We sell small kitchen appliances and need a corded hand mixer with two beaters, for home cooks who whip cream and stir batter and now and then stiff dough.
We mould plastics and assemble in-house.

1. Volume is 300,000 a year. Our moulds have no turning cores, so they can't release helical forms.
2. Each beater sweeps at least 45 mm and reaches at least 140 mm below the body. The beaters must never touch each other.
3. Top speed, unloaded, is 900 to 1,300 rpm at the beaters. In stiff dough each beater must take short peaks of 0.75 N m.
4. Supply is 220 to 240 V, rated input 300 W, double-insulated to EN 60335-2-14, with a flat two-pin plug to EN 50075.
5. The thumb of the holding hand works everything. It needs off, two speeds that stay set, and a top-speed burst only while held. Let go, the burst must return to off and stay there. No change may take more than 10 N.
6. Beaters push in by hand and stay in against a 10 N pull. One thumb push of no more than 40 N releases both. Release must be impossible while the motor runs, and starting impossible during release.
7. The thumb controls must survive a 50 N shove.
8. The body, without beaters, fits within 210 x 150 x 80 mm. The hand opening is at least 90 x 24 mm. Mass with beaters, without the cord, is at most 1 kg.
9. Ventilation slots are no wider than 2 mm. Splashes must not reach live parts, and grease must not reach the bowl.
10. It stands on its own between jobs with the beaters fitted.
11. A tug on the cord must not load the wiring inside.

## Design

**1. Speed and torque set the reduction**
- A 300 W universal motor runs at about 24,000 rpm unloaded. The speed window then allows 24,000/1,300 = 18.5 to 24,000/900 = 26.7 to one. I take 22, which gives 1,090 rpm.
- At 0.11 N m the motor offers each beater 0.11 x 22 / 2 = 1.2 N m before losses. With about 70 percent efficiency that is 0.85 N m. I size the drive for this, above the 0.75 asked.

**2. The motor lies under the hand**
- From worm to fan the motor's shaft is 124 mm long. Upright in a 150 mm body it leaves 26 mm, and the hand opening takes 24 of those. Nothing is left for a grip.
- Lying lengthwise below the opening, it leaves a hole of 100 x 27 mm and a loop handle above. The body comes to about 190 x 133 x 71 mm.
- Motor and rotor weigh 440 g. Metal elsewhere is therefore kept to the gear case, the beaters and small parts.

**3. One worm, two wheels, overlapping beaters**
- A single-start worm runs between two equal 22-tooth wheels, which turn opposite ways in fixed step.
- Loops of 45 mm that don't overlap need centres of at least 46 mm. With this worm the wheels then grow to nearly 20 mm radius, and together they span 85 mm: too wide for the body.
- A two-start worm needs at least 37 teeth. At module 1 it ends even wider.
- I set the centres at 32 mm and let the 51 mm loops pass through each other's circle, 45 degrees apart. A rib on each wheel and a pip on the case set this timing.

**4. Teeth and bearings**
- The tooth force is 0.85 N m / 11.67 mm = 73 N. The wheels are acetal, with a profile shift of 0.6 that thickens the roots. I estimate 25 MPa at the root, which warm acetal bears for minutes, not hours.
- Each wheel has a long hollow sleeve in two bearings, 13 x 19 and 11 x 6 mm, whose outer ends are 39 mm apart. The upper one carries 73 x 16.5 / 26.5 = 45 N, or 0.7 MPa. Each newton of side push at the loops' widest point can add 6 N.
- The loops end 175 mm below the lower bearing. With 0.15 mm of play over 39 mm they swing 0.15 x 175 / 39 = 0.7 mm. A 13 mm span would triple that.
- The cooling air passes the gears on its way out, so open grease could reach the bowl. Two zinc castings close round the mesh and hold the bearings in line. One dowel sits in a round hole and one in a slot, which takes up the scatter of their distance.

**5. Driving and holding a beater**
- A 7.2 mm square on the beater's acetal collar enters a closed socket in the sleeve. A cone centres it and stops it. Any of the four positions keeps the timing.
- The 5 mm stainless shaft sees 16 x 850 / (3.14 x 125) = 35 MPa in torsion. Side push adds about 10 MPa of bending per newton below the collar, so it has to be measured in stiff dough.
- A 1 mm spring wire drops into a groove near the shaft's tip. I estimate a hold of 12 to 18 N.

**6. Release only at off**
- The button pushes a fork 7 mm. Its toes start 1.1 and 2.4 mm above the shaft tips, so the springs give way one after the other. The later beater still moves 4.6 mm, past the 4.3 mm of groove and cone.
- A bolt on the fork lies inside a ring on the speed lever. The ring's one gap is below the bolt only at off. Elsewhere the bolt stops after about 0.4 mm, before a toe touches a shaft.
- Two jaws beside the gap hold the lever while the button is down. At full stroke the bolt still overlaps them by 1.2 mm.

**7. One lever for M, 0, 1 and 2**
- The lever is a drum that turns about an axis along the handle, in steps of 34 degrees, and fills its window throughout.
- A sprung plunger rests in notches for 0, 1 and 2. Toward M it climbs a ramp, which drives the lever back.
- The crest between 0 and 1 rises 2.3 mm to catch the returning lever. With a plunger of plain acetal I estimate 12 mJ left in the lever against 16 mJ to cross; PTFE in the plunger narrows that margin.
- A wiper bridges two neighbours of five contacts. Speed 1 feeds the whole field winding. Speed 2 and M feed a tap, whose weaker field runs faster. At 0 neither contact is fed.

**8. Live parts, air and splashes**
- A wall behind the drum carries the lever's rear bearing and screens the contacts. Plastic sleeves part the beaters from the motor's metal, so no earth is needed.
- The fan draws from the heel slots through a 22 mm eye and blows along the motor to the nose slots. These are 1.5 mm wide inside and 1.8 at most at the skin.

**9. Two shells, parted lengthwise**
- A seam along the middle lets the hand opening, ribs and slots form along the pull. A horizontal seam would need slides for the air slots in the sides.
- Walls are 2.2 mm ABS V0. Five screws enter from the right, and a lip closes the seam.
- The hollow heel is the stand.

**Making**
- Shells, lever, button, ejector, plunger, fan, clamp and cord guard: injection moulded, with drafted ribs and hidden gates. Slides form the lever's cam track and each shell's beater hole.
- Wheels: moulded with sleeve and socket to size, then hobbed, because the moulds can't release helical teeth.
- Gear case and cover: zinc die cast with 3 degrees of draft, bearings reamed.
- Beater shafts: cold headed, with rolled groove and knurls. Loops and retaining springs: wire formed. Hubs and collars: moulded over them.
- Contacts: cold headed, and the switch frame is moulded round them. Wiper: stamped and bent.
- Cushions: compression moulded. Coil springs: cold wound.
- Bought: motor with worm shaft, tapped field, chokes and thermal cut-out; cord set; screws, spring washers and the fan's ring. The board carries fuse, X2 capacitor and bleeder.

**Assembly**
1. Set both wheels on the worm and screw on the case, timing ribs at its pips. Grease the gears and screw on the cover.
2. Push the retaining springs on from the side. Fit fan, ring and cushions.
3. Stake the wiper on the lever. Join ejector, spring and button, and hook the bolt into the lever's ring.
4. Solder the leads to the switch contacts.
5. Lay drive, board, plunger, controls and switch frame in the left shell. Screw down the board, lay in the cord guard, clamp the cord and push on the leads.
6. Close with the right shell, drive five screws, test, and click in the beaters.

**Check against the brief**
1. Tooling: met; the helical teeth are hobbed. Volume: not shown; the hobbing time for 600,000 wheels a year and the moulds' cycles have to be worked out.
2. Sweep and reach: met, 51 mm and about 160 mm. Not touching: missed as the second beater goes in. Where a loop of the first points toward it, its hub overlaps that loop by 25.5 + 8.5 - 32 = 2 mm and brushes past. Between turning loops: to be tested; I estimate 4 mm with all play taken up. Would the buyer allow the brushing with the motor off? If not, the loops must shrink to 46 mm and the hub must be slimmed: with the present 17 mm hub, 32 - 23 - 8.5 leaves 0.5 mm, less than the 0.7 mm of swing.
3. Speed: to be tested on the bought motor; 1,090 rpm expected. Torque: to be tested; sized for 0.85 N m. A jam that puts the whole motor on one wheel brings its teeth to about 50 MPa, close to acetal's limit when cold and past it when warm. The wheels need bigger teeth or a stronger plastic.
4. Supply: plug met by the bought cord set; the motor is bought for 300 W at 230 V, and its input and the insulation are to be tested.
5. Thumb reach: to be tested, as the button's middle lies 26.5 mm ahead of the hand opening. Lever: four positions met. Force to be tested: 4 to 7 N greased. On a dry cam a plunger of plain acetal would take 8 to 11 N, up to 1 N too much. The plunger is therefore of acetal filled with PTFE, and must be tested dry for force and greased for overrunning the crest, as it leaves the lever more than the 12 mJ of section 7. Return to off to be tested.
6. Hold: to be tested, 12 to 18 N. Release: to be tested, about 36 N; missed with wholly degreased shafts, which may need 45 N. The retaining springs must be softened until dry shafts let go below 40 N; tests must show that greasy ones still hold 10 N. Interlock: met by geometry while the motor is fed, and for starting during release; missed just after switching off, when the button is free while the beaters still run down. The motor needs an electric brake, switched in at 0, that stops them before the thumb reaches the button; its stopping time has to be worked out and tested, and it costs a switch of its own, as the wiper's five contacts all serve the speeds, and some brush life.
7. 50 N shove: to be tested. The wiper's staked studs are the doubtful spot if the wiper ever sticks; their shear has to be worked out, and they must be thickened if it is too high.
8. Size and opening: met, 190 x 133 x 71 and 100 x 27 mm. Mass: met, 790 g specified; the pieces may add up to about 870 g.
9. Slots: met, 1.8 mm. Splashes and grease: to be tested, as there are no liquid seals.
10. Standing: to be tested; the heel has no feet and can rock a little on its seam, so its rim needs pads at the corners.
11. Cord: to be tested. The clamp squeezes the 5.5 mm cord into 4.2 mm.

Trade-offs I accept: the button stands only 3.3 mm proud, so the thumb follows it into its hole. The second beater's hub may have to spring a loop of the first aside, if the buyer agrees. Deep ribs may leave faint sink marks.

**Next**

The model that follows has none of the changes in points 1 to 3 and 5 yet. All five points hold up its release for production.
1. Settle the braking with the motor's maker and draw it in.
2. Get the buyer's answer on brushing, as a no changes loops and hub.
3. Try softer wire forms on dry and greasy shafts.
4. Test the plunger on its cam, dry and greased.
5. Measure the side push in stiff dough, work out wheel teeth, studs, hobbing time and mould cycles, and draw the heel's pads.

design.py (build123d, millimetres) builds the pieces and their assembly, and ends with product, the parts list, where each made piece names the folder of its shop programs. Its other words: bodies: what moves as one, the first standing still; joins: how the copies of a body hold; joints: a tree, each at 0 in the pose drawn; after: joints that move first; holds_by: the pair that keeps a setting, or hand, or load; lifted: off the floor for this move; stops: copies that meet at the end of a range; couples: gears, screws, belts and cables; followers: pushed along until they touch; springs: their two ends; cables: drawn only; order: each copy with the way it comes from, and how far; show: about six seconds of the product at work; stands: false if it is held, hung or bolted down; comes_out: pulls right out; pushed: stays until it is moved on; bends: pressed aside as the other moves; yearly: how many are made in a year; spec: the ratings, loads, sizes and flows of such a product; aside: pushed off its place meanwhile. Part 1 of 2:

FILE: design.py
"""Corded hand mixer. Its own frame: x from the beaters toward the heel, z toward the handle, origin where the worm meets the wheels."""
from functools import cache
from math import acos, atan2, cos, degrees, hypot, pi, radians, sin, tan

from build123d import *


TIPPED, LIFT = 53, 146
DRAFT = 0.5

# Housing
WALL, HALF, CORNER, BELLY_DRAFT = 2.2, 35, 4, 2
BODY = [  # guide sections: x, sweep of the belly end, lean of the top end, belly, top, half width, fullness, shift of the inside
    (-32.8, -5, 4, -34, 84, 0, 2.4, 1),
    (-32.2, -5, 4, -38, 88.5, 14, 2.4, 1),
    (-28, -5, 2, -39.3, 90, 32, 2.4, 0.8),
    (0, 0, 0, -39.3, 91.5, HALF, 2.25, 0),
    (50, 10, 0, -37, 87.5, HALF, 2, 0),
    (100, 38, 0, -34, 80.5, HALF, 2, 0),
    (131, 56, 0, -32.5, 75.5, HALF, 2.05, -0.4),
    (135.5, 57, 0, -32, 75, HALF, 2.05, -0.8),  # step down to the waist
    (139, 54, 0, -31.5, 67.5, 34, 1.85, -0.8),
    (144, 42, 0, -29.5, 66.5, 33.5, 1.9, 0),
    (150, 17, 0, -27, 70, 34.5, 1.9, 0.4),
    (162, 0, 0, -34, 75, 36, 2, 0.4)]
SCOOP = [  # guide ovals of the handle opening: x0, x1, z0, z1, y at its bottom, ends and top, growth and sinking of the inside
    (12, 112, 29.5, 57, 0, 0, 0, 1.05, 0),
    (11.5, 112.5, 29, 57.5, 16.5, 13.5, 6.5, 1.05, 0.3),
    (8, 116, 27, 60.5, 29, 23, 13.5, 1, 0.9),
    (-7, 126, 14, 66, 33, 27.5, 19.5, 0.6, 1.1),
    (-14, 133, 7, 72, 35, 31, 22.5, 0.3, 1),
    (-15, 134, 6, 73, 45, 45, 45, 0, 0)]
SCOOP_SLOPE, SCOOP_BLEND = 0.07, 6
HEEL_X, HEEL_Z, HEEL_R = 155, 21, 400
VENT_W, VENT_PITCH = 1.7, 4.2
NOSE_VENT_Z, NOSE_VENT_Y, NOSE_VENT_ENDS = -22.5, 21, (8.5, 4.5, 1, -2, -5, -7.5)
HEEL_VENT_Z, HEEL_VENT_Y, HEEL_VENT_X, HEEL_VENTS = -15, 18, 151.5, 6
RIB, LIP, LIP_H, PLAY, LEAD_IN, SEAT_Y = 1.4, (0.25, 1.15), 1.5, 0.1, 0.5, 2.8
SHELL_SCREWS = [(-4.5, 53.5, 6), (20, -26, 12), (46, 69, 1), (123, 61, 3), (140, -14, 12)]  # x, z, how far left of the seam the bosses meet
TAPPING_D, TAPPING_L, PILOT, BOSS_D, SCREW_HOLE, WELL_D = 2.9, 13, 2.4, 5.8, 3.2, 6.2

# Drive: a worm between two wheels, 22 : 1, in a greased case
CENTRES, MODULE, TEETH, SHIFT, HELIX, PRESSURE, BACKLASH = 32, 1, 22, 0.6, 6.6, 20, 0.1  # the profile shift thickens the teeth's roots
WHEEL_R = TEETH * MODULE / cos(radians(HELIX)) / 2
WORM_R, WHEEL_TIP = CENTRES / 2 - WHEEL_R - SHIFT * MODULE, WHEEL_R + (1 + SHIFT) * MODULE
LEAD = pi * MODULE / cos(radians(HELIX))
LEFT_PHASE, RIGHT_PHASE, MARK = 0, 45, 160  # the loops interleave when each wheel's timing rib points to its pip on the case
SKEW, THREAD_START = 360 / TEETH / 8, -135  # the socket is turned an eighth of a pitch from the teeth, so that equal wheels mesh at these angles
FACE, WEB, RIM_R, THRUST_R, SLEEVE_END, BORE_D = 10, 2.6, 8.6, 10.2, -35.3, 5.1
HUB_R, HUB_FILLET = 6.6, 1  # the sleeve swells toward the web, where it bends most
UPPER_BEARING, LOWER_BEARING, RUNNING = (11, 13), (13, 26), 0.15  # bore, and how far it reaches from the worm; play on the diameter
SLEEVE_D, SOCKET_D = UPPER_BEARING[0] - RUNNING, LOWER_BEARING[0] - RUNNING
CASE_R, CASE_WALL, CASE_Z, CASE_T, CASE_NOSE, CASE_DRAFT = 14.4, 1.1, 7, 1.6, 9.8, 3
LUG_X, LUG_L, CASE_SCREW_Y, CASE_SCREW_L, CASE_HOLE, DOWEL_Y, DOWEL_D, WASHER_T = 19.5, 9, 7, 8, 3.4, 13, 3, 0.5  # the motor's lug, which carries the case
DOWEL_SLOT = (3.6, 3.03)  # length and width: one dowel sits in a reamed hole, the other in this slot, which takes up the scatter of their distance
STACK_X, STACK_L, STACK_D, STACK_H, ARMATURE_D, MOTOR_SHAFT = 44, 30, 54, 44, 28, 7
MOUNTS, MOUNT_Y, MOUNT_D = (31, 100), 22, 5
TERMINAL_X, TERMINAL_Z, TERMINAL_PITCH = 106, 15, 9
CUSHION_D, CUSHION_L, SQUEEZE = 11, 7, 1.2

# Cooling: the fan draws from the heel through the baffle's eye, and blows along the motor to the nose
FAN_X, FAN_D, FAN_L, BLADES, BLADE_H, STUB_D, STUB_FLAT = 108.5, 36, 7, 9, 5.5, 5, 2
RING_GROOVE, RING_D, RING_T, RING_Z = 3.2, 7, 0.6, FAN_L + PLAY  # DIN 6799
BAFFLE_X, BAFFLE_Z, EYE_D = 117, 33, 22

# Beaters
SHAFT_D, SHAFT_END, TIP_Z, TIP_D, RELEASE = 5, -123, 27.5, 3.4, 68  # tip
SHAFT_HEAD = [(3.6, SHAFT_END), (4.8, -121), (4.8, -119.5), (SHAFT_D / 2, -114)]  # radius, z: it fills the hub and locks it on
GROOVE_Z, GROOVE_D, GROOVE_W, CLIP_WIRE, CLIP_REACH = 18, 4.2, 1, 1, 9
CLIP_WRAP, CLIP_FLARE = 25, 50  # how far the spring's hoop reaches past the sleeve's far side, and the angle of its lead-in
SQUARE, SQUARE_R, SQUARE_L, SQUARE_PLAY, MOUTH_D = 7.2, 1.2, 13, 0.16, 11  # the square that drives a beater, and its conical seat
COLLAR_Z, COLLAR_D = -52, 20
BALL_Z, BALL_D, BALL_TOP = -120, 17, -108.5
LOOP_WIRE, LOOP_END = 2, -200
LOOP_BENDS = [(4.4, -114.2, 0), (6.8, -121, 4), (23, -140, 36)]  # radius from the axis, z, bend radius
LOOP_R, LOOP_CORNER, LOOP_GAP = 25, 18, 0.2

# Ejector
BUTTON_X, BUTTON_D, BUTTON_Z, BUTTON_H = -14.5, 15.5, 78, 16
STROKE, FLANGE_D, FLANGE_T, CAP_T, TENON_D, TENON_L = 7, 18.5, 2, 2, 4, 5
STEM_X, STEM_Y, GUIDE_Z, TOE_Z, STAGGER, PEG_D, SEAT_Z = 7, 3.6, 44, TIP_Z + 1, 1.4, 3.8, 11.5
STOP_Z, CAP_Z = BUTTON_Z - STROKE, BUTTON_Z + BUTTON_H - 1 - CAP_T

# Switch
LEVER_X, LEVER_Z, DRUM_R, DRUM_W, CROWN, KNOB_R, KNOB_D, WINDOW_Z, WINDOW_R, STEP = 7, 78, 12, 10, 0.4, 14.6, 9.6, 79.5, 2, 34
SPEEDS = {"M": 1.5 * STEP, "0": 0.5 * STEP, "1": -0.5 * STEP, "2": -1.5 * STEP}
PIVOT_D, AXLE_D, AXLE_L, CHEEK, SCREEN_X = 5, 7, 18, 1.6, 18.6  # the screen is a wall between the window and all that is live
CAM_T, NOTCH_R, CREST_R, RAMP_R, HORN_R, HORN = 3.1, 7.5, 9.8, 11.8, 10.6, 110  # the crest catches the lever at 0 when it springs back from M
LOCK_R, LOCK_H, BOLT_W, BOLT_H, BOLT_R = (5.7, 7.4), 5.4, 2.3, 2.4, 4  # the lever's ring lets the ejector's bolt through at 0 only
JAW_R, JAW_SPAN, JAW_PLAY = BOLT_R + STROKE, 10, 0.3  # two jaws beside the ring's gap bar the lever down to the end of the button's stroke
PLUNGER_W, PLUNGER_T, PLUNGER_L, PLUNGER_BAR, PLUNGER_NOSE = 2.4, 2.1, 29, 10, 0.8
CONTACT_R, CONTACT_HEAD, CONTACT_T, CONTACT_DOME, CONTACT_D, CONTACT_L = 13.5, 3.2, 1.6, 0.6, 1.8, 6.8
WRAP_D, WRAP_W, WRAPS = 1.45, 0.85, (4, 5.6)  # grooves in which the leads are wrapped before they are soldered
CONTACTS = {name: 180 + k * STEP for k, name in enumerate(("tap 2", "live", "field", "tap M", "live M"), -2)}  # the wiper bridges two neighbours; at 0 neither is live
WIPER_T, WIPER_HUB, WIPER_PRESS, FINGER_W, SHOE_L, WING, WING_BEND, WING_SLOPE = 0.3, 4.4, 0.6, (4, 1.2), 2.6, 1.4, 0.6, 30  # the wings clear the contacts' rims at any end play
STUD_X, STUD_D, STUD_HEAD = 2.5, 1.8, (2.6, 0.4)
FRAME_Z, FRAME_T, FRAME_TOP, FRAME_FOOT, FRAME_HALF = AXLE_L + WIPER_T - WIPER_PRESS + CONTACT_T, 2.4, 2.4, -15, 12
FLANK = atan2(CREST_R - NOTCH_R, NOTCH_R * radians(STEP / 2))
PLUNGER_X, PLUNGER_Z = LEVER_X - JAW_PLAY - PLUNGER_T / 2, LEVER_Z - NOTCH_R - PLUNGER_NOSE * (1 / cos(FLANK) - 1)  # its nose in a notch, beside the drum and clear of the jaws
STOP_Y, STOP_H = 5.5, HORN_R * cos(radians(HORN - SPEEDS["M"]))  # where the cam's horns end the lever's travel

COILS = {  # wire, outside, active coils, free length, fitted length
    "Ejector spring": (0.6, 6.6, 10, 23.5, TOE_Z - SEAT_Z),
    "Detent spring": (0.5, 5, 12, 25.5, PLUNGER_Z - PLUNGER_BAR - GUIDE_Z - RIB)}

# Cord and suppressor board
GUARD_AT, GUARD_LEAN, GUARD_L, GUARD_D, GUARD_TIP, CORD_BOSS, CORD_D = (145, 0, 73), 20, 13, 9.2, 8, 11.6, 5.5
NECK_D, NECK_L, HEAD_D = 8, 14, 10.6
CLAMP_X, CLAMP_Z, CLAMP_Y, CLAMP_SPAN, CLAMP_T, CORD_GAP = 137, 44, 2, 14, 3, 4.2
BOARD_X, BOARD_Z, BOARD_Y, BOARD, BOARD_SPAN = 134, 12, 10, (26, 36, 1.6), 27
PADS = {"live in": (9, -14), "neutral in": (-9, -14), "live out": (9, 14), "neutral out": (-9, 14)}  # push-on tabs
COMBS, COMB_DEPTH, LEAD_D = [(54, 76), (80, 70), (104, 62)], 8.5, 1.6  # x, z of the slotted ribs that keep the leads off the seam

GUARD = Pos(GUARD_AT) * Rot(0, GUARD_LEAN, 0)
SWITCH = Plane((LEVER_X, 0, LEVER_Z), x_dir=(0, 0, 1), z_dir=(1, 0, 0)).location
UP, DOWN = (Align.CENTER, Align.CENTER, Align.MIN), (Align.CENTER, Align.CENTER, Align.MAX)
CUT = Mode.SUBTRACT


def polar(r, angle):
    return r * cos(radians(angle)), r * sin(radians(angle))


def stud(x, z, d, y0, y1=40, draft=DRAFT, mode=Mode.ADD):
    """A round boss, or with negative draft a hole, along the shells' pull."""
    with Locations(Pos(x, y0, z) * Rot(-90, 0, 0)):
        Cone(d / 2, d / 2 + (y1 - y0) * tan(radians(draft)), y1 - y0, rotation=(0, 0, 30), align=UP, mode=mode)


def rib(x0, x1, z0, z1, y0=PLAY, y1=40, draft=DRAFT, mode=Mode.ADD):
    """A rib, or with negative draft a slot, along the shells' pull."""
    g = (y1 - y0) * tan(radians(draft))
    add(Solid.make_wedge(x1 - x0, y1 - y0, z1 - z0, -g, -g, x1 - x0 + g, z1 - z0 + g, Plane((x0, y0, z0))), mode=mode)


def groove(x0, x1, z0, z1, y0, y1):
    """A slot with a flared mouth, which finds its piece as the shells close."""
    rib(x0, x1, z0, z1, y0 - 1, y1, -DRAFT, CUT)
    rib(x0 - LEAD_IN, x1 + LEAD_IN, z0 - LEAD_IN, z1 + LEAD_IN, y0 - PLAY, y0 + 2 * LEAD_IN, -30, CUT)


def faired(guides):
    """A smooth face that follows the guide sections."""
    n = len(guides) - 2
    return Shell.make_loft([Wire([Edge.make_bspline(line, [0, 0, *range(n + 1), n, n], 2)]) for line in zip(*guides)]).face()


def arch(row, wall):
    """Half a section of the body: flat belly, round corner, and an arch up to the handle."""
    x, sweep, lean, belly, top, half, n, shift = row
    r, w, belly, top, n = CORNER - wall, HALF - wall, belly + wall, top - wall, n - wall / 50
    rise = (w - r) * tan(radians(BELLY_DRAFT))
    foot = belly + rise + r
    points = [((w - r) * k / 11, belly + rise * k / 11) for k in range(11)]
    points += [(w - r + y, foot + z) for y, z in (polar(r, a) for a in (-90, -61, -32, -3))]
    points += [(w * c ** (2 / n), foot + (top - foot) * s ** (2 / n)) for c, s in (polar(1, a) for a in (1, 2.5, 5, 10, *range(18, 90, 6)))] + [(0, top)]
    if not half:  # the seam down the nose
        points = [(0, z + y / 4 * (belly + top - 2 * z) / (top - belly)) for y, z in points]
    high = lambda z: (z - belly) / (top - belly)
    return [(x + shift * wall - sweep * (1 - high(z)) ** 3.6 + lean * high(z) ** 3, y * half / HALF, z) for y, z in points]


def oval(row, wall, start):
    """The front or the rear half of a guide of the handle opening."""
    x0, x1, z0, z1, low, mid, high, grow, sink = row
    a, b = (x1 - x0) / 2 + grow * wall, (z1 - z0) / 2 + grow * wall
    return [((x0 + x1) / 2 + a * c, mid + (high - low) / 2 * s + ((high + low) / 2 - mid) * s * s - sink * wall, (z0 + z1) / 2 + b * s - SCOOP_SLOPE * a * c)
            for c, s in (polar(1, k) for k in range(start, start + 181, 10))]


@cache
def half_body(wall):
    """The right half of the housing as a solid, or with a wall the room inside it."""
    skin = faired([arch(row, wall) for row in BODY])
    scoop = Shell([faired([oval(row, wall, start) for row in SCOOP]) for start in (90, 270)])
    mouths = scoop.edges().group_by(lambda e: (e @ 0.5).Y, tol_digits=1)
    *seam, end = skin.edges().sort_by(lambda e: (e @ 0.5).Y)
    chord = Edge.make_line(end @ 0, end @ 1)
    with BuildPart() as body:
        add(Solid(Shell([skin, Face(Wire([*seam, chord])), Face(Wire([end, chord]))])))
        add(Solid(Shell([*scoop.faces(), Face(Wire(mouths[0])), Face(Wire(mouths[-1]))])), mode=CUT)
        fillet(body.edges().filter_by(lambda e: e.bounding_box().min.Y > 5), SCOOP_BLEND - wall / 2)
        stud(HEEL_X + HEEL_R, HEEL_Z, 2 * (HEEL_R + wall), -1, draft=0.7, mode=CUT)  # hollow heel
        if not wall:
            fillet(body.edges().filter_by(lambda e: e.bounding_box().min.X > HEEL_X - 1 and (e @ 0.5).Y > 1), 1)
            with BuildSketch(Plane(GUARD) * Rot(90, 0, 0)) as boss:
                Polygon((0, 0), (0, -12), (CORD_BOSS / 2 + 0.6, -12), (CORD_BOSS / 2, 0), align=None)
                fillet(boss.vertices().sort_by_distance((CORD_BOSS / 2, 0))[0], 1.2)
            revolve(axis=Plane(GUARD).location.z_axis, revolution_arc=180)
    return body.part


@cache
def fittings(left):
    # Ribs and bosses of a shell, drawn on through its wall
    with BuildPart() as p:
        for x in MOUNTS:  # cushion cups
            stud(x, 0, CUSHION_D + 3, MOUNT_Y + 1.5)
            stud(x, 0, CUSHION_D, MOUNT_Y + 1, draft=-0.6, mode=CUT)
            for a, b in ((CUSHION_D / 2 + 0.5, RIB / 2), (RIB / 2, CUSHION_D / 2 + 0.5)):
                rib(x - a, x + a, -b, b, MOUNT_Y + CUSHION_L - SQUEEZE)
        for end, z in ((BUTTON_X + 4, SEAT_Z - RIB), (SCOOP[0][0], GUIDE_Z), (BUTTON_X + 10, STOP_Z - RIB - PLAY / 2), (BUTTON_X + 10, BUTTON_Z + FLANGE_T + PLAY)):
            rib(-40, end, z, z + RIB)  # seat of the ejector's spring, guide, and the button's two stops
        for x in (BUTTON_X - BUTTON_D / 2, BUTTON_X + BUTTON_D / 2 - RIB):  # props under the lower stop
            rib(x, x + RIB, GUIDE_Z + RIB / 2, STOP_Z - RIB / 2, 2 * PLAY)
        front, sill = LEVER_X - LOCK_H - PLAY, LEVER_Z - DRUM_R - 1
        for x, z, d in ((front - RIB, sill - 0.5, PIVOT_D), (SCREEN_X, 48, AXLE_D + PLAY)):  # the lever's bearings; the rear one is the screen
            rib(x, x + RIB, z, 100)
            with Locations(Pos(x, 0, LEVER_Z) * Rot(0, 90, 0)):
                Cylinder(d / 2 + PLAY, 4, mode=CUT)
        rib(front - 1, PLUNGER_X + 3, sill - RIB, sill, 2 * PLAY)  # the plunger's guide, and the lever's stop
        rib(front - 1, LEVER_X - 0.6, LEVER_Z + STOP_H + PLAY / 2, LEVER_Z + STOP_H + WALL, STOP_Y)
        for x, z, a, half in ((BUTTON_X, SEAT_Z - RIB, PEG_D, 4.4), (PLUNGER_X, GUIDE_Z, PLUNGER_T, 3.4)):
            if left:  # the springs' seats reach over the seam, so that they stay put until the right shell is on
                rib(x - half, x + half, z, z + RIB, -SEAT_Y, PLAY, 0)
            else:
                for x0, x1 in ((x - half - 3 * PLAY, x - a / 2), (x + a / 2, x + half + 3 * PLAY)):
                    rib(x0, x1, z - 1, z + RIB + 1, -1, SEAT_Y + 3 * PLAY, -DRAFT, CUT)
        for x, a, b, z0, z1 in ((BUTTON_X, PEG_D, PEG_D / 2 + 2 * PLAY, 0, SEAT_Z + 1), (PLUNGER_X, PLUNGER_T, PLUNGER_W / 2 + PLAY, GUIDE_Z - 1, sill + 1)):
            rib(x - a / 2 - 2 * PLAY, x + a / 2 + 2 * PLAY, z0, z1, -SEAT_Y - 1, b, -DRAFT, CUT)  # ways of peg, plunger, stem and bolt
        groove(BUTTON_X - STEM_X / 2 - 2 * PLAY, BUTTON_X + STEM_X / 2 + 2 * PLAY, GUIDE_Z - 1, STOP_Z + 1, PLAY, STEM_Y / 2 + 2 * PLAY)
        rib(BUTTON_X, front + 0.5, 55.5, LEVER_Z - 1, -1, BOLT_W / 2 + 4 * PLAY, -DRAFT, CUT)
        x0, x1 = LEVER_X + FRAME_Z - 2 * PLAY, LEVER_X + FRAME_Z + FRAME_T + PLAY / 2  # sockets of the switch frame
        foot, top = LEVER_Z + FRAME_FOOT - PLAY, LEVER_Z + FRAME_TOP + PLAY
        for z0, z1, y in ((foot - RIB, foot + 4, FRAME_HALF + PLAY), (top - 4, top + RIB, 7.5)):
            rib(x0 - RIB, x1 + RIB, z0, z1, y)
            groove(x0, x1, max(foot, z0 - 1), min(top, z1 + 1), y, 20)
        rib(BAFFLE_X, BAFFLE_X + RIB, -45, BAFFLE_Z + RIB / 2, 2 * PLAY)  # baffle, with the fan's eye
        rib(BAFFLE_X - 14, BAFFLE_X + RIB + 1, BAFFLE_Z, BAFFLE_Z + RIB)
        with Locations(Pos(BAFFLE_X, 0, 0) * Rot(0, 90, 0)):
            Cylinder(EYE_D / 2, 6, mode=CUT)
        with Locations(GUARD):  # seat of the cord guard's flange
            rib(-9, 20, PLAY - NECK_L, PLAY + RIB - NECK_L)
        if left:
            for x, z in COMBS:
                rib(x - RIB / 2, x + RIB / 2, z - 2.6, z + 2.6, LIP_H)
                groove(x - 2, x + 2, z - LEAD_D / 2, z + LEAD_D / 2, LIP_H, COMB_DEPTH)
            rib(BAFFLE_X - 3, BAFFLE_X - 0.5, BAFFLE_Z - 1, BAFFLE_Z + 3, -1, COMB_DEPTH, -DRAFT, CUT)  # notch for the motor's leads
            rib(CLAMP_X - CLAMP_SPAN / 2, CLAMP_X + CLAMP_SPAN / 2, CLAMP_Z - RIB / 2, CLAMP_Z + RIB / 2, CLAMP_Y + CORD_GAP)
            for x, z, y in SHELL_SCREWS:  # room for the right shell's bosses
                stud(x, z, WELL_D + 3.8, -1, y + 2 * PLAY, -DRAFT, CUT)
            for x, z, y in [*SHELL_SCREWS, *((CLAMP_X + s * CLAMP_SPAN / 2, CLAMP_Z, CLAMP_Y) for s in (1, -1)),
                            *((BOARD_X, BOARD_Z + s * BOARD_SPAN / 2, BOARD_Y) for s in (1, -1))]:
                stud(x, z, BOSS_D, y)
                stud(x, z, PILOT, y, draft=-0.55, mode=CUT)
        else:
            for x, z, y in SHELL_SCREWS:
                stud(x, z, WELL_D + 3, -y)
    return p.part


@cache
def rim(left):
    # The left shell's lip, or the right one's rebate for it, in lengths of about 50
    seam = half_body(WALL).faces().filter_by(Plane.XZ).sort_by(Axis.Y)[0]
    sides, gap = (LIP, 0.06) if left else ((-0.5, LIP[1] + PLAY), 0.05)
    with BuildPart() as p:
        with BuildSketch(Plane.XZ):
            for edge in seam.edges():
                count, middle = round(edge.length / 50), edge @ 0.5
                out = -1 if seam.is_inside(middle + (edge % 0.5).rotate(Axis.Y, 90)) else 1
                for k in range(count):
                    spots = [(k + gap + (1 - 2 * gap) * i / 30) / count for i in range(31)]
                    with BuildLine():
                        a, b = (Spline([Plane.XZ.to_local_coords(edge @ t + (edge % t).rotate(Axis.Y, 90) * out * by) for t in spots]) for by in sides)
                        Line(a @ 0, b @ 0)
                        Line(a @ 1, b @ 1)
                    make_face()
        extrude(amount=LIP_H if left else LIP_H + 2 * PLAY, dir=(0, -1 if left else 1, 0))
    return p.part

@cache
def notches():
    """Openings that lie across the seam."""
    with BuildPart() as p:
        with Locations((BUTTON_X, 0, BUTTON_Z)):
            Cylinder(BUTTON_D / 2 + 2 * PLAY, 20, align=UP)
        with BuildSketch(Plane.XZ.offset(2)), Locations((LEVER_X + DRUM_W / 2, WINDOW_Z + 10)):
            RectangleRounded(DRUM_W + 0.8, 20, WINDOW_R)
        extrude(amount=-21, taper=DRAFT)
        with Locations(GUARD * Pos(0, 0, 2)):
            Cylinder(NECK_D / 2 + PLAY, NECK_L + 3, align=DOWN)
    return p.part

@cache
def piercings(left):
    """Vents, switch marks and screw wells."""
    with BuildPart() as p:
        for k, end in enumerate(NOSE_VENT_ENDS):
            z = NOSE_VENT_Z + k * VENT_PITCH
            rib(-40, end, z - VENT_W / 2, z + VENT_W / 2 - 0.2, NOSE_VENT_Y)
        for k in range(HEEL_VENTS):
            z = HEEL_VENT_Z + k * VENT_PITCH
            rib(HEEL_VENT_X, 165, z - VENT_W / 2, z + VENT_W / 2 - 0.2, HEEL_VENT_Y)
        for speed in "M0":
            up, out = polar(1, SPEEDS[speed])
            hit, normal = half_body(0).find_intersection_points(Axis((LEVER_X - 3.5, 30 * out, LEVER_Z + 30 * up), (0, -out, -up)))[0]
            x, y, z = hit - normal * 0.35
            rib(x - 1.5, x + 1.5, z, z + 3, y, y + 4)
        for x, z, y in [] if left else SHELL_SCREWS:
            stud(x, z, WELL_D, WALL - y)
            stud(x, z, SCREW_HOLE, -y - 0.5, WALL - y + 1)
    return p.part


@cache
def socket_hole():
    with BuildPart() as p:
        with Locations((0, CENTRES / 2, SLEEVE_END)):
            Cone(MOUTH_D / 2 + 1.6, MOUTH_D / 2 + 1, 30, align=DOWN)
    return p.part


def shell(left):
    with BuildPart() as p:
        add(half_body(0))
        add(half_body(WALL) - fittings(left), mode=CUT)
        add(rim(left), mode=Mode.ADD if left else CUT)
        add(fittings(left).split(Plane.XZ))
        for opening in (notches(), piercings(left), socket_hole()):
            add(opening, mode=CUT)
    return p.part


def make_right_shell():
    return shell(False)


def make_left_shell():
    return shell(True).mirror(Plane.XZ)


def make_motor():
    # Stator and brackets of the bought motor
    with BuildPart() as p:
        with BuildSketch(Plane.YZ.offset(STACK_X)):
            Circle(STACK_D / 2)
            Rectangle(STACK_D, STACK_H, mode=Mode.INTERSECT)
        extrude(amount=STACK_L)
        with BuildSketch(Plane.YZ.offset(STACK_X - 8)):  # coil heads
            RectangleRounded(28, STACK_H - 2, 6)
        extrude(amount=STACK_L + 16)
        with BuildSketch():  # brackets
            with Locations((sum(MOUNTS) / 2, 0)):
                RectangleRounded(MOUNTS[1] - MOUNTS[0] + 14, 2 * MOUNT_Y, 1)
                RectangleRounded(MOUNTS[1] - MOUNTS[0] - 2, 2 * MOUNT_Y - 10, 2, mode=CUT)
            with Locations((LUG_X + 1, 0)):
                Rectangle(LUG_L + 2, CENTRES)
        extrude(amount=CASE_Z, both=True)
        with BuildSketch(Plane.YZ.offset(TERMINAL_X - 16)):  # brush carrier
            RectangleRounded(26, 38, 4)
        extrude(amount=10)
        with Locations(*[(TERMINAL_X - 3, k * TERMINAL_PITCH, TERMINAL_Z) for k in (-1, 0, 1)]):
            Box(6, 2.8, 0.8)
        with Locations(*[Pos(x, 0, 0) * Rot(90, 0, 0) for x in MOUNTS]):
            Cylinder(MOUNT_D / 2, 2 * MOUNT_Y + 10)
        with Locations((LUG_X, 0, 0)):
            with GridLocations(0, 2 * DOWEL_Y, 1, 2):
                Cylinder(DOWEL_D / 2 - 0.01, 2 * (CASE_Z + CASE_T))
            with GridLocations(0, 2 * CASE_SCREW_Y, 1, 2):
                Hole(1.5)  # M3
        with Locations(Rot(0, 90, 0)):
            Cylinder(MOTOR_SHAFT / 2 + 0.02, 2 * FAN_X, mode=CUT)
            with Locations((0, 0, STACK_X + STACK_L / 2)):
                Cylinder(ARMATURE_D / 2 + 0.5, STACK_L + 18, mode=CUT)
    return p.part


def make_rotor():
    # The motor's armature and shaft. The hardened, polished worm is pressed on after the front bracket
    tip, root = WORM_R + MODULE, CENTRES / 2 - WHEEL_TIP - 0.25 * MODULE
    half = lambda r: 360 / LEAD * (LEAD / 4 - BACKLASH / 2 - (r - WORM_R) * tan(radians(PRESSURE)))
    flank = [root + (tip - root) * k / 8 for k in range(9)]
    with BuildSketch() as section:
        with BuildLine():
            for s in (1, -1):
                Spline([polar(r, s * half(r)) for r in flank])
            CenterArc((0, 0), tip, -half(tip), 2 * half(tip))
            CenterArc((0, 0), root, half(root), 360 - 2 * half(root))
        make_face()
    turn = Solid.extrude_linear_with_rotation(section.face(), (0, 0, 0), (0, 0, LEAD), 360)
    with BuildPart() as p:
        with Locations(*[(0, 0, k * LEAD) for k in (-2, -1, 0, 1)]):
            add(turn, rotation=(0, 0, THREAD_START))
        with Locations((0, 0, 2 * LEAD)):
            Cylinder(MOTOR_SHAFT / 2, FAN_X - 2 * LEAD, align=UP)
        with Locations((0, 0, STACK_X + STACK_L / 2)):
            Cylinder(ARMATURE_D / 2, STACK_L + 12)
        with Locations((0, 0, FAN_X)):  # the fan's seat: shoulder, flat and ring groove
            Cylinder(STUB_D / 2, FAN_L + 2, align=UP)
            with Locations((STUB_FLAT + 1, 0)):
                Box(2, STUB_D, FAN_L + 2, align=UP, mode=CUT)
        with BuildSketch(Plane.XY.offset(FAN_X + RING_Z)):
            Circle(STUB_D)
            Circle(RING_GROOVE / 2, mode=CUT)
        extrude(amount=RING_T + 0.05, mode=CUT)
    return p.part


def make_fan():
    with BuildPart() as p:
        Cylinder(FAN_D / 2, 1.4, align=UP)
        Cone(4.5, 4.3, FAN_L, align=UP)
        with BuildSketch(Plane.XY.offset(1.4)):
            with PolarLocations(FAN_D / 2 - 4.2, BLADES):
                Rectangle(8, 1.2)
        extrude(amount=BLADE_H, taper=1)
        with BuildSketch():  # tight on the shaft's flat
            Circle(STUB_D / 2 - 0.03)
            with Locations((STUB_FLAT + 1, 0)):
                Rectangle(2, STUB_D, mode=CUT)
        extrude(amount=FAN_L, mode=CUT)
    return p.part


def make_fan_ring():
    with BuildPart() as p:
        Cylinder(RING_D / 2, RING_T, align=UP)
        Hole(RING_GROOVE / 2)
        Box(RING_D, 0.85 * RING_GROOVE, RING_T, align=(Align.MIN, Align.CENTER, Align.MIN), mode=CUT)
    return p.part


def square(play=0):
    """The drive square, standing on the sleeve's mouth."""
    with BuildPart() as p:
        with BuildSketch(Plane.XY.offset(SLEEVE_END)):
            RectangleRounded(SQUARE + play, SQUARE + play, SQUARE_R)
        extrude(amount=SQUARE_L + 4 * play, taper=DRAFT)
    return p.part


def wheel_blank():
    # The rim's two rings take the end thrust. The mouth is a closed ring, with a funnel that leads the beater in
    bore, core, upper, lower, top, thrust = BORE_D / 2, SQUARE / 2 - 0.2, SLEEVE_D / 2, SOCKET_D / 2, GROOVE_Z + 2.5, CASE_Z - RUNNING
    rim = [(RIM_R - 0.1, WEB / 2), (RIM_R, thrust), (THRUST_R - 0.1, thrust), (THRUST_R, FACE / 2), (WHEEL_TIP - 0.06, FACE / 2)]
    with BuildPart() as p:
        with BuildSketch(Plane.XZ) as half:
            Polygon((bore, top), (upper - 0.3, top), (upper, top - 0.6), (upper, thrust), (HUB_R, WEB / 2), *rim, (WHEEL_TIP, 0), *((r, -z) for r, z in rim[::-1]),
                    (HUB_R, -WEB / 2), (lower, -thrust), (lower, SLEEVE_END),
                    (MOUTH_D / 2, SLEEVE_END), (core, SLEEVE_END + MOUTH_D / 2 - core), (core - 0.6, UPPER_BEARING[1] - 1), (bore, UPPER_BEARING[1]), align=None)
            fillet(half.vertices().sort_by_distance((HUB_R, 0))[:2], HUB_FILLET)
        revolve()
        with BuildSketch(), PolarLocations((upper + RIM_R) / 2, 1, MARK + SKEW):  # timing rib
            Rectangle(RIM_R - upper + 1, 1.4)
        extrude(amount=FACE / 2, taper=2)
        add([square(SQUARE_PLAY).rotate(Axis.Z, SKEW), clip_slot()], mode=CUT)
    return p.part


def clip_slot():
    return Solid.make_box(2 * SLEEVE_D, 2 * SLEEVE_D, CLIP_WIRE + 0.3, Plane((-SLEEVE_D, GROOVE_D / 2 - 0.15, GROOVE_Z - CLIP_WIRE / 2 - 0.15)))


def make_worm_wheel():
    # Helical teeth
    pressure = atan2(tan(radians(PRESSURE)), cos(radians(HELIX)))
    base, tip, root, pitch = WHEEL_R * cos(pressure), WHEEL_TIP + 0.05, WHEEL_TIP - 2.25 * MODULE, 360 / TEETH
    involute = lambda a: tan(a) - a
    half = lambda r: pitch / 4 + degrees(involute(pressure) - involute(acos(min(base / r, 1))) + (SHIFT * MODULE * tan(pressure) - BACKLASH / 2) / WHEEL_R)
    twist = degrees(FACE * tan(radians(HELIX)) / WHEEL_R)
    with BuildSketch(Plane.XY.offset(-0.6 * FACE)) as gaps:
        Circle(tip + 1)
        with BuildLine():
            for k in range(TEETH):
                a = k * pitch - 0.6 * twist
                for s in (1, -1):
                    Spline([polar(r, a + s * half(r)) for r in (root + (tip - root) * (i / 4) ** 1.5 for i in range(5))])
                Line(polar(tip, a - half(tip)), polar(tip, a + half(tip)))
                Line(polar(root, a + half(root)), polar(root, a + pitch - half(root)))
        make_face(mode=CUT)
    with BuildPart() as p:
        add(wheel_blank())
        add(Solid.extrude_linear_with_rotation(gaps.sketch.face(), (0, 0, 0), (0, 0, 1.2 * FACE), 1.2 * twist), mode=CUT)
    return p.part


def case_outline(wall):
    with GridLocations(0, CENTRES, 1, 2):
        Circle(CASE_R - wall)
    with Locations(((CASE_R - CASE_NOSE) / 2, 0)):
        Rectangle(CASE_R + CASE_NOSE - 2 * wall, CENTRES)


def case_hollow(bore, reach):
    with BuildPart() as p:  # room for wheels and worm, channel for the motor's lug, and cored bearings
        with BuildSketch() as room:
            case_outline(CASE_WALL)
            fillet(room.vertices().filter_by_position(Axis.X, -CASE_R / 1.2, 0), 2)
            with Locations((LUG_X - LUG_L / 2 - 0.5, 0)):
                Rectangle(2 * LUG_L, CENTRES + 1, align=(Align.MIN, Align.CENTER))
        extrude(amount=CASE_Z, taper=CASE_DRAFT)
        fillet(p.edges().group_by(Axis.Z)[-1], 0.4)
        with Locations(Pos(CASE_R - 0.5, 0, 0) * Rot(0, 90, 0)):
            Cylinder(MOTOR_SHAFT / 2 + 0.3, 4)
        with GridLocations(0, CENTRES, 1, 2), Locations((0, 0, CASE_Z)):
            Cone(bore / 2 - 0.25, bore / 2 - 0.25 - (reach - CASE_Z) * tan(radians(2)), reach - CASE_Z, align=UP)
    return p.part


def case_casting(bore, reach):
    # Half of the gear case: a dish that keeps the grease in, with a long bearing for each sleeve
    with BuildPart() as p:
        with BuildSketch() as plan:
            case_outline(0)
            with Locations((LUG_X - LUG_L / 2, 0)):
                RectangleRounded(2 * LUG_L - 1, CENTRES + 3.6, 1)
            fillet(plan.vertices().filter_by_position(Axis.X, -CASE_R / 1.2, 0), 1)
        extrude(amount=CASE_Z + CASE_T, taper=CASE_DRAFT)
        with Locations((LUG_X + LUG_L / 2 - 1, 0, CASE_Z)):  # land for the gate
            Box(1.2, 10, CASE_T, align=UP)
        with GridLocations(0, CENTRES, 1, 2):
            Cone(bore / 2 + 2, bore / 2 + 1.5, reach, align=UP)
        fillet(p.edges().filter_by_position(Axis.Z, CASE_Z, CASE_Z + 2).filter_by(lambda e: e.is_closed), 1)
        for y, phase in ((-CENTRES / 2, LEFT_PHASE), (CENTRES / 2, RIGHT_PHASE)):  # timing pips
            with Locations((0, y)), PolarLocations(CASE_R - 0.5, 1, phase + MARK):
                Cone(1.3, 1, CASE_Z, align=UP)
        add(case_hollow(bore, reach), mode=CUT)
        with Locations((LUG_X, 0)), GridLocations(0, 2 * CASE_SCREW_Y, 1, 2):
            Hole(CASE_HOLE / 2)
        with BuildSketch(), Locations((LUG_X, DOWEL_Y)):
            SlotOverall(*DOWEL_SLOT, rotation=90)
        extrude(amount=CASE_Z + CASE_T, mode=CUT)
    return p.part


def reamed_holes(bore):
    return [(0, CENTRES / 2, bore), (0, -CENTRES / 2, bore), (LUG_X, -DOWEL_Y, DOWEL_D)]


def case_half(bore, reach):
    with BuildPart() as p:
        add(case_casting(bore, reach))
        for x, y, d in reamed_holes(bore):
            with Locations((x, y)):
                Hole(d / 2)
    return p.part


def make_gear_cover():
    return case_half(*UPPER_BEARING)


def make_gear_case():
    return case_half(*LOWER_BEARING).mirror(Plane.XY)


def make_cushion():
    with BuildPart() as p:
        Cylinder(CUSHION_D / 2, CUSHION_L, align=UP)
        chamfer(p.edges().filter_by(GeomType.CIRCLE), 0.4)
        Hole(MOUNT_D / 2)
    return p.part


def wire_form(path, d):
    with BuildPart() as p:
        with BuildSketch(Plane(path @ 0, z_dir=path % 0)):
            Circle(d / 2)
        sweep(path=path)
    return p.part


def clip_path():
    # A straight leg that lies in the shaft's groove, and a short hoop with a flared end, which snaps over the sleeve from the side
    leg, hoop, bend = (GROOVE_D + CLIP_WIRE) / 2, (SLEEVE_D + CLIP_WIRE) / 2, 2
    turn = 90 + degrees(acos((hoop - bend) / hypot(CLIP_REACH, leg - bend)) - atan2(leg - bend, CLIP_REACH))
    with BuildLine() as path:
        a = Line((-4.4, leg), (CLIP_REACH, leg))
        b = JernArc(a @ 1, a % 1, bend, -turn)
        c = Line(b @ 1, polar(hoop, 90 - turn))
        d = JernArc(c @ 1, c % 1, hoop, turn - 180 - CLIP_WRAP)
        JernArc(d @ 1, d % 1, bend, CLIP_WRAP + CLIP_FLARE)
    return path.wire()


def make_retaining_spring():
    return wire_form(clip_path(), CLIP_WIRE)


def loop_path(end):
    side = [*LOOP_BENDS, (LOOP_R, end, LOOP_CORNER)]
    corners = side + [(-r, z, bend) for r, z, bend in side[::-1]]
    with BuildLine(Plane.XZ) as path:
        FilletPolyline([(r, z) for r, z, _ in corners], radius=[bend for *_, bend in corners[1:-1]])
    return path.wire()


@cache
def make_outer_loop():
    return wire_form(loop_path(LOOP_END), LOOP_WIRE)


@cache
def make_inner_loop():
    return wire_form(loop_path(LOOP_END + LOOP_WIRE + LOOP_GAP), LOOP_WIRE)


def shaft_profile(head=SHAFT_HEAD, groove=True):
    r, root = SHAFT_D / 2, GROOVE_D / 2
    flare = GROOVE_W / 2 + r - root
    waist = [(r, GROOVE_Z - flare), (root, GROOVE_Z - GROOVE_W / 2), (root, GROOVE_Z + GROOVE_W / 2), (r, GROOVE_Z + flare)]
    tip = [(r, GROOVE_Z + 1.5), (TIP_D / 2, GROOVE_Z + 4.3), (TIP_D / 2, TIP_Z - 0.5), (TIP_D / 2 - 0.5, TIP_Z)]
    return [(0, head[0][1]), *head, *waist * groove, *tip, (0, TIP_Z)]


def make_beater_shaft():
    with BuildPart() as p:  # knurled under hub and collar
        with BuildSketch(Plane.XZ):
            Polygon(*shaft_profile(), align=None)
        revolve()
    return p.part


def hub_inserts():
    return [make_beater_shaft(), make_outer_loop().rotate(Axis.Z, 45), make_inner_loop().rotate(Axis.Z, 135)]


def hub_form():
    with BuildPart() as p:
        with BuildSketch(Plane.XZ):
            with BuildLine():
                ball = CenterArc((0, BALL_Z), BALL_D / 2, -50, 73)
                Polyline(ball @ 1, (SHAFT_D / 2 + 1, BALL_TOP), (0, BALL_TOP), (0, (ball @ 0).Y - 0.2), ball @ 0)
            make_face()
        revolve()
    return p.part


def make_beater_hub():
    with BuildPart() as p:
        add(hub_form())
        add(hub_inserts(), mode=CUT)
    return p.part


def make_beater_collar():
    r, stem, brim = SHAFT_D / 2, MOUTH_D / 2, COLLAR_D / 2
    with BuildPart() as p:
        with BuildSketch(Plane.XZ) as half:
            Polygon((0, SLEEVE_END + stem), (stem, SLEEVE_END), (stem + 0.15, COLLAR_Z + 1.2), (brim, COLLAR_Z + 1.8), (brim, COLLAR_Z),
                    (r + 1.6, COLLAR_Z - 1.6), (r + 1.2, COLLAR_Z - 4), (0, COLLAR_Z - 4), align=None)
            fillet(half.vertices().group_by(Axis.X)[-1], 0.6)
        revolve()
        add(square())
        chamfer(p.edges().group_by(Axis.Z)[-1], 0.55, 2.5, reference=p.faces().sort_by(Axis.Z)[-1])  # a point that turns the square into its socket
        Hole(r, -SHAFT_END)
    return p.part


def make_eject_button():
    r, cap = BUTTON_D / 2, CAP_Z - BUTTON_Z
    with BuildPart() as p:
        with BuildSketch(Plane.XZ) as half:
            with BuildLine():
                top = TangentArc((0, BUTTON_H), (r - 0.25, BUTTON_H - 1), tangent=(1, 0))
                Polyline(top @ 1, (r, FLANGE_T), (FLANGE_D / 2 - 0.05, FLANGE_T), (FLANGE_D / 2, 0), (r - 1.5, 0), (r - 1.75, cap),  # flange and socket
                         (3.7, cap), (3.6, cap - TENON_L - 0.5), (TENON_D / 2 + 0.1, cap - TENON_L - 0.5), (TENON_D / 2, cap), (0, cap), top @ 0)
            make_face()
            fillet(half.vertices().sort_by_distance(top @ 1)[0], 1)
        revolve()
    return p.part


def make_ejector():
    # A stem and a fork, whose two toes free one beater after the other. The spring under it keeps it up against the button
    wide, shoulder = CENTRES / 2 + 3.5, CAP_Z - TENON_L - 0.5
    with BuildPart() as p:
        with BuildSketch(Plane.YZ):
            Polygon((-wide, TOE_Z), (wide, TOE_Z), (wide, TOE_Z + 10), (3, GUIDE_Z - 3), (-3, GUIDE_Z - 3), (-wide, TOE_Z + 10), align=None)
        extrude(amount=1.5, both=True, taper=1)
        with BuildSketch(Plane.YZ):
            with Locations((0, (TOE_Z + shoulder) / 2)):
                Rectangle(STEM_Y, shoulder - TOE_Z)
        extrude(amount=STEM_X / 2, both=True, taper=DRAFT)
        with Locations((0, 0, shoulder - 1)):
            Cylinder(TENON_D / 2 - PLAY, TENON_L + 1, align=UP)
        with Locations((0, 0, TOE_Z + 1)):
            Cylinder(PEG_D / 2, TOE_Z - SEAT_Z + 3.5, align=DOWN)
        for y, z in ((-CENTRES / 2, TOE_Z + PLAY), (CENTRES / 2, TOE_Z + STAGGER)):  # toes, with gussets
            with BuildSketch(Plane.YZ), Locations((y, z)):
                Rectangle(6.4, 2.6, align=UP[1:])
            extrude(amount=3.5 - BUTTON_X, taper=DRAFT)
            for x, w, h in ((1, 2.4, TOE_Z + 8 - z), (2 - BUTTON_X, 2, 1)):
                with BuildSketch(Plane.YZ.offset(x)), Locations((y, z + 2)):
                    Rectangle(w, h, align=UP[1:])
            loft()
        ring, top = LEVER_X - LOCK_H - BUTTON_X, LEVER_Z - BOLT_R + BOLT_H / 2  # an arm whose bolt lies in the lever's ring
        for x, grow, h in ((1, 0.2, 12), (ring - 0.4, 0.05, 4.5)):
            with BuildSketch(Plane.YZ.offset(x)), Locations((0, top + grow)):
                Rectangle(BOLT_W + 2 * grow, h, align=DOWN[1:])
        loft()
        with BuildSketch(Plane.YZ.offset(ring - 0.4)), Locations((0, top)):
            Rectangle(BOLT_W, BOLT_H, align=DOWN[1:])
        extrude(amount=LOCK_H - CAM_T)
    return p.part


def make_spring(name):
    wire, outside, *_, fitted = COILS[name]
    with BuildPart() as p:
        Cylinder(outside / 2, fitted, align=UP)
        Hole(outside / 2 - wire)
    return p.part

def lever_blank(stud_h):
    """A crowned drum with a thumb knob."""
    under = {speed: 180 - angle for speed, angle in SPEEDS.items()}
    with BuildPart() as p:
        with BuildSketch(Plane.XZ):
            with BuildLine():
                tread = ThreePointArc((-DRUM_R, 0), (-DRUM_R - CROWN, DRUM_W / 2), (-DRUM_R, DRUM_W))
                Polyline(tread @ 1, (0, DRUM_W), (0, 0), tread @ 0)
            make_face()
        revolve()
        with Locations((KNOB_R - KNOB_D / 2, 0, DRUM_W / 2)):
            Sphere(KNOB_D / 2, rotation=(0, 0, 180))
        with BuildSketch(Plane.XY.offset(DRUM_W)), Locations((0.5, 0)):  # cored out
            Circle(DRUM_R - 1.9)
        extrude(amount=CHEEK - DRUM_W, taper=1, mode=CUT)
        with BuildSketch():  # cam: notches for 0, 1 and 2, a ramp that sends M back to 0, and two horns
            with BuildLine():
                steps = [(RAMP_R, under["M"] - 4), (NOTCH_R, under["0"]), *((r, under[speed] + a) for speed in "12" for r, a in ((CREST_R, -STEP / 2), (NOTCH_R, 0)))]
                for (r0, a0), (r1, a1) in zip(steps, steps[1:]):
                    ThreePointArc(polar(r0, a0), polar((r0 + r1) / 2, (a0 + a1) / 2), polar(r1, a1))
                u, v, _ = Vector(STOP_H, STOP_Y - 0.5).rotate(Axis.Z, SPEEDS["M"])
                Polyline(polar(*steps[-1]), polar(HORN_R, -HORN), (u, -v), (u, v), polar(HORN_R, HORN), polar(*steps[0]))
            make_face()
            Circle(LOCK_R[0] + 0.5, mode=CUT)
        extrude(amount=CAM_T, dir=(0, 0, -1))
        with BuildSketch(Plane.XY.offset(-CAM_T)), PolarLocations(JAW_R, 1, under["0"]):  # the jaws; the plunger runs behind them
            Rectangle(JAW_R - LOCK_R[0], JAW_SPAN, align=(Align.MAX, Align.CENTER))
        extrude(amount=LOCK_H - CAM_T - JAW_PLAY, dir=(0, 0, -1))
        Cone(LOCK_R[1] - 0.05, LOCK_R[1], LOCK_H, align=DOWN)  # the ring that bars the ejector, open at 0
        Cone(LOCK_R[0] + 0.05, LOCK_R[0], LOCK_H, align=DOWN, mode=CUT)
        with Locations((0, 0, -CAM_T)), PolarLocations(LOCK_R[1], 1, under["0"]):
            Box(8, BOLT_W + 0.9, LOCK_H, align=DOWN, mode=CUT)
        Cone(AXLE_D / 2 + 0.15, AXLE_D / 2, AXLE_L, align=UP)  # cored axle and pivot
        with Locations((0, 0, AXLE_L)):
            Cone(1.3, 1.45, 12, align=DOWN, mode=CUT)
            with GridLocations(2 * STUD_X, 0, 2, 1):
                Cylinder(STUD_D / 2, stud_h, align=UP)
        with Locations((0, 0, -LOCK_H - 2)):
            Cone(PIVOT_D / 2 - 0.02, PIVOT_D / 2 + 0.05, LOCK_H + 2, align=UP)
            Cone(1.15, 1, 10.5, align=UP, mode=CUT)
    return p.part


def make_speed_lever():
    with BuildPart() as p:
        add(lever_blank(WIPER_T))
        with Locations((0, 0, AXLE_L + WIPER_T)), GridLocations(2 * STUD_X, 0, 2, 1):  # the studs, staked hot over the wiper
            Cylinder(STUD_HEAD[0] / 2, STUD_HEAD[1], align=UP)
    return p.part


def make_detent_plunger():
    with BuildPart() as p:  # its nose is at the origin, and the spring bears on the bar; cam and nose are greased
        with BuildSketch():
            SlotOverall(4, 2 * PLUNGER_NOSE, align=(Align.MAX, Align.CENTER))
            Polygon((-PLUNGER_NOSE - 0.2, PLUNGER_NOSE), (-3, PLUNGER_W / 2), (-PLUNGER_L, PLUNGER_W / 2),
                    (-PLUNGER_L, -PLUNGER_W / 2), (-3, -PLUNGER_W / 2), (-PLUNGER_NOSE - 0.2, -PLUNGER_NOSE), align=None)
            with Locations((-PLUNGER_BAR, 0)):
                Rectangle(PLUNGER_W, 5.6, align=(Align.MIN, Align.CENTER))
        extrude(amount=PLUNGER_T / 2, both=True)
    return p.part


def frame_form():
    # Carries the contacts, low in the handle and behind the screen
    side = [(FRAME_TOP, 10.6), (-5, 15.2), (-11.5, 16.6), (FRAME_FOOT, 14.2), (FRAME_FOOT, FRAME_HALF), (FRAME_FOOT - 1.6, FRAME_HALF)]
    with BuildPart() as p:
        with BuildSketch():
            Polygon(*side, *((x, -y) for x, y in side[::-1]), align=None)
        extrude(amount=FRAME_T, dir=(0, 0, 1))
    return p.part


def frame_inserts():
    return [Pos(*polar(CONTACT_R, a)) * make_contact() for a in CONTACTS.values()]


def make_switch_frame():
    with BuildPart() as p:
        add(frame_form())
        add(frame_inserts(), mode=CUT)
    return p.part


def contact_dome():
    return Edge.make_tangent_arc((0, -CONTACT_T), (1, 0), (CONTACT_HEAD / 2, CONTACT_DOME - CONTACT_T))


def make_contact():
    with BuildPart() as p:  # knurled in the frame; its domed head stands proud, so that the wiper parts from it in air and never rubs on plastic
        with BuildSketch(Plane.XZ):
            with BuildLine():
                add(dome := contact_dome())
                Polyline(dome @ 1, (CONTACT_HEAD / 2, 0), (CONTACT_D / 2, 0), (CONTACT_D / 2, CONTACT_L), (0, CONTACT_L), dome @ 0)
            make_face()
            with Locations(*((WRAP_D / 2, z) for z in WRAPS)):
                Rectangle(1, WRAP_W, align=(Align.MIN, Align.CENTER), mode=CUT)
        revolve()
    return p.part


FINGERS = (180 - STEP / 2, 180 + STEP / 2)


def wiper_flat(shoe):
    """The hub and two tapered fingers, each of which ends in a shoe of that width."""
    root, neck = (w / 2 for w in FINGER_W)
    side = [(0, root), (CONTACT_R - SHOE_L / 2 - 0.5, neck), (CONTACT_R - SHOE_L / 2, neck)]
    with BuildSketch() as flat:
        Circle(WIPER_HUB)
        with PolarLocations(0, 2, FINGERS[0], STEP, endpoint=True):
            Polygon(*side, *((x, -y) for x, y in side[::-1]), align=None)
            with Locations((CONTACT_R, 0)):
                Rectangle(SHOE_L, shoe)
    return flat.sketch


def make_wiper():
    # A leaf spring, drawn as it lies when free: the contacts press its shoes back. Their turned-up wings ride on to the domes
    with BuildPart() as p:
        with BuildSketch():
            add(wiper_flat(FINGER_W[1]))
            with GridLocations(2 * STUD_X, 0, 2, 1):
                Circle((STUD_D + PLAY) / 2, mode=CUT)
        extrude(amount=WIPER_T)
        with BuildSketch(*(Plane(polar(CONTACT_R, a), x_dir=polar(1, a + 90), z_dir=polar(1, a)) for a in FINGERS)):
            with BuildLine():
                for s in (1, -1):
                    bend = JernArc((s * FINGER_W[1] / 2, WIPER_T / 2), (s, 0), WING_BEND + WIPER_T / 2, -s * WING_SLOPE)
                    Line(bend @ 1, bend @ 1 + (bend % 1) * WING)
            trace(line_width=WIPER_T)
        extrude(amount=SHOE_L / 2, both=True)
    return p.part


def make_cord_guard():
    with BuildPart() as p:
        with BuildSketch(Plane.XZ) as half:
            Polygon((CORD_D / 2, GUARD_L), (GUARD_TIP / 2, GUARD_L), (GUARD_D / 2, PLAY), (NECK_D / 2, PLAY),
                    (NECK_D / 2, -NECK_L), (HEAD_D / 2, -NECK_L), (HEAD_D / 2, -NECK_L - 2), (CORD_D / 2 + 0.3, -NECK_L - 2), align=None)  # flange
            fillet(half.vertices().group_by(Axis.Y)[-1].sort_by(Axis.X)[-1], 0.9)
        revolve()
    return p.part


def make_cord_clamp():
    with BuildPart() as p:
        with BuildSketch():
            SlotCenterToCenter(CLAMP_SPAN, 7.4)
        extrude(amount=CLAMP_T, taper=1)
        with GridLocations(CLAMP_SPAN, 0, 2, 1):
            Hole(SCREW_HOLE / 2)
        with BuildSketch(), GridLocations(0, 4.6, 1, 2):  # teeth on both sides of the shell's rib
            Rectangle(7, 1.2)
        extrude(amount=-0.6, taper=20)
    return p.part


def make_suppressor_board():
    with BuildPart() as p:  # carries the fuse, the X2 capacitor, its bleeder and four tabs
        Box(*BOARD, align=UP)
        with GridLocations(0, BOARD_SPAN, 1, 2):
            Hole(SCREW_HOLE / 2)
        with Locations(*PADS.values()):
            Hole(0.65)
    return p.part


def screw(d, length, head, point):
    with BuildPart() as p:
        with BuildSketch(Plane.XZ):
            Polygon((0, 2.4), (1.7, 2.4), (head / 2, 1.2), (head / 2, 0), (d / 2, 0), (d / 2, point - length), (d / 2 - point / 2, -length), (0, -length), align=None)
        revolve()
        with BuildSketch(Plane.XY.offset(2.4)):
            Rectangle(3, 0.7)
            Rectangle(0.7, 3)
        extrude(amount=-1.4, mode=CUT)
    return p.part


def make_tapping_screw():
    return screw(TAPPING_D, TAPPING_L, 5.5, 2.3)


def make_case_screw():
    return screw(3, CASE_SCREW_L, 5.6, 0.4)


def make_spring_washer():
    with BuildPart() as p:
        Cylinder(3.5, WASHER_T, align=UP)
        Hole(1.6)
    return p.part


def make_plug():
    # Flat two-pin plug to EN 50075
    with BuildPart() as p:
        with BuildSketch():
            Polygon((17.65, 0), (13.05, 6.85), (-13.05, 6.85), (-17.65, 0), (-13.05, -6.85), (13.05, -6.85), align=None)
        extrude(amount=-18)
        with BuildSketch(Plane.XY.offset(-18)):
            RectangleRounded(27, 13, 4)
        with BuildSketch(Plane.XY.offset(-44)):
            RectangleRounded(9, 8.5, 4)
        loft()
    return p.part


def make_plug_pin():
    with BuildPart() as p:
        Cylinder(2, 19, align=UP)
        fillet(p.edges().sort_by(Axis.Z)[-1], 1.5)
    return p.part


POSE = Pos(0, 0, LIFT) * Rot(0, TIPPED, 0)
LEFT, RIGHT = (POSE * Pos(0, s * CENTRES / 2, 0) * Rot(0, 0, phase) for s, phase in ((-1, LEFT_PHASE), (1, RIGHT_PHASE)))
ROTOR = POSE * Rot(0, 90, 0)
CASE_SEATS = [POSE * Rot(a, 0, 0) * Pos(LUG_X, s * CASE_SCREW_Y, CASE_Z + CASE_T) for a in (180, 0) for s in (-1, 1)]
LEVER = POSE * SWITCH * Rot(0, 0, SPEEDS["1"])
FRAME = POSE * SWITCH * Pos(0, 0, FRAME_Z)
SIDEWAYS = lambda x, y, z: POSE * Pos(x, y, z) * Rot(-90, 0, 0)  # a piece's z toward the right shell
CARD = SIDEWAYS(BOARD_X, -BOARD_Y, BOARD_Z)
PLUG = Pos(-75, 190, 6.85) * Rot(0, 0, 215) * Rot(90, 0, 0)


def at(x, y, z, place=POSE):
    return tuple((place * Pos(x, y, z)).position)


def way(x, y, z):
    return tuple(Vector(x, y, z).rotate(Axis.Y, TIPPED))


def cable(d, colour, points):
    ends = [points[0], *points, points[-1]]
    return {"d": d, "finish": f"{colour} plastic", "through": [["frame", p, tuple((Vector(b) - Vector(a)).normalized())] for a, p, b in zip(ends, points, ends[2:])]}


def lead(colour, *parts):
    # A hook-up wire
    return cable(LEAD_D, colour, [point for part in parts for point in part])


def tail(name):
    return [at(*polar(CONTACT_R, CONTACTS[name]), CONTACT_L + k, FRAME) for k in (0, 2.5)]


def pad(name):
    return [at(*PADS[name], BOARD[2] + k, CARD) for k in (13, 7, 0)]


def through_handle(k):
    """The k-th lead from the bottom of the combs."""
    return [at(x, (k + 0.6) * LEAD_D - COMB_DEPTH, z) for x, z in ((41, 76), *COMBS, (117, 48))]
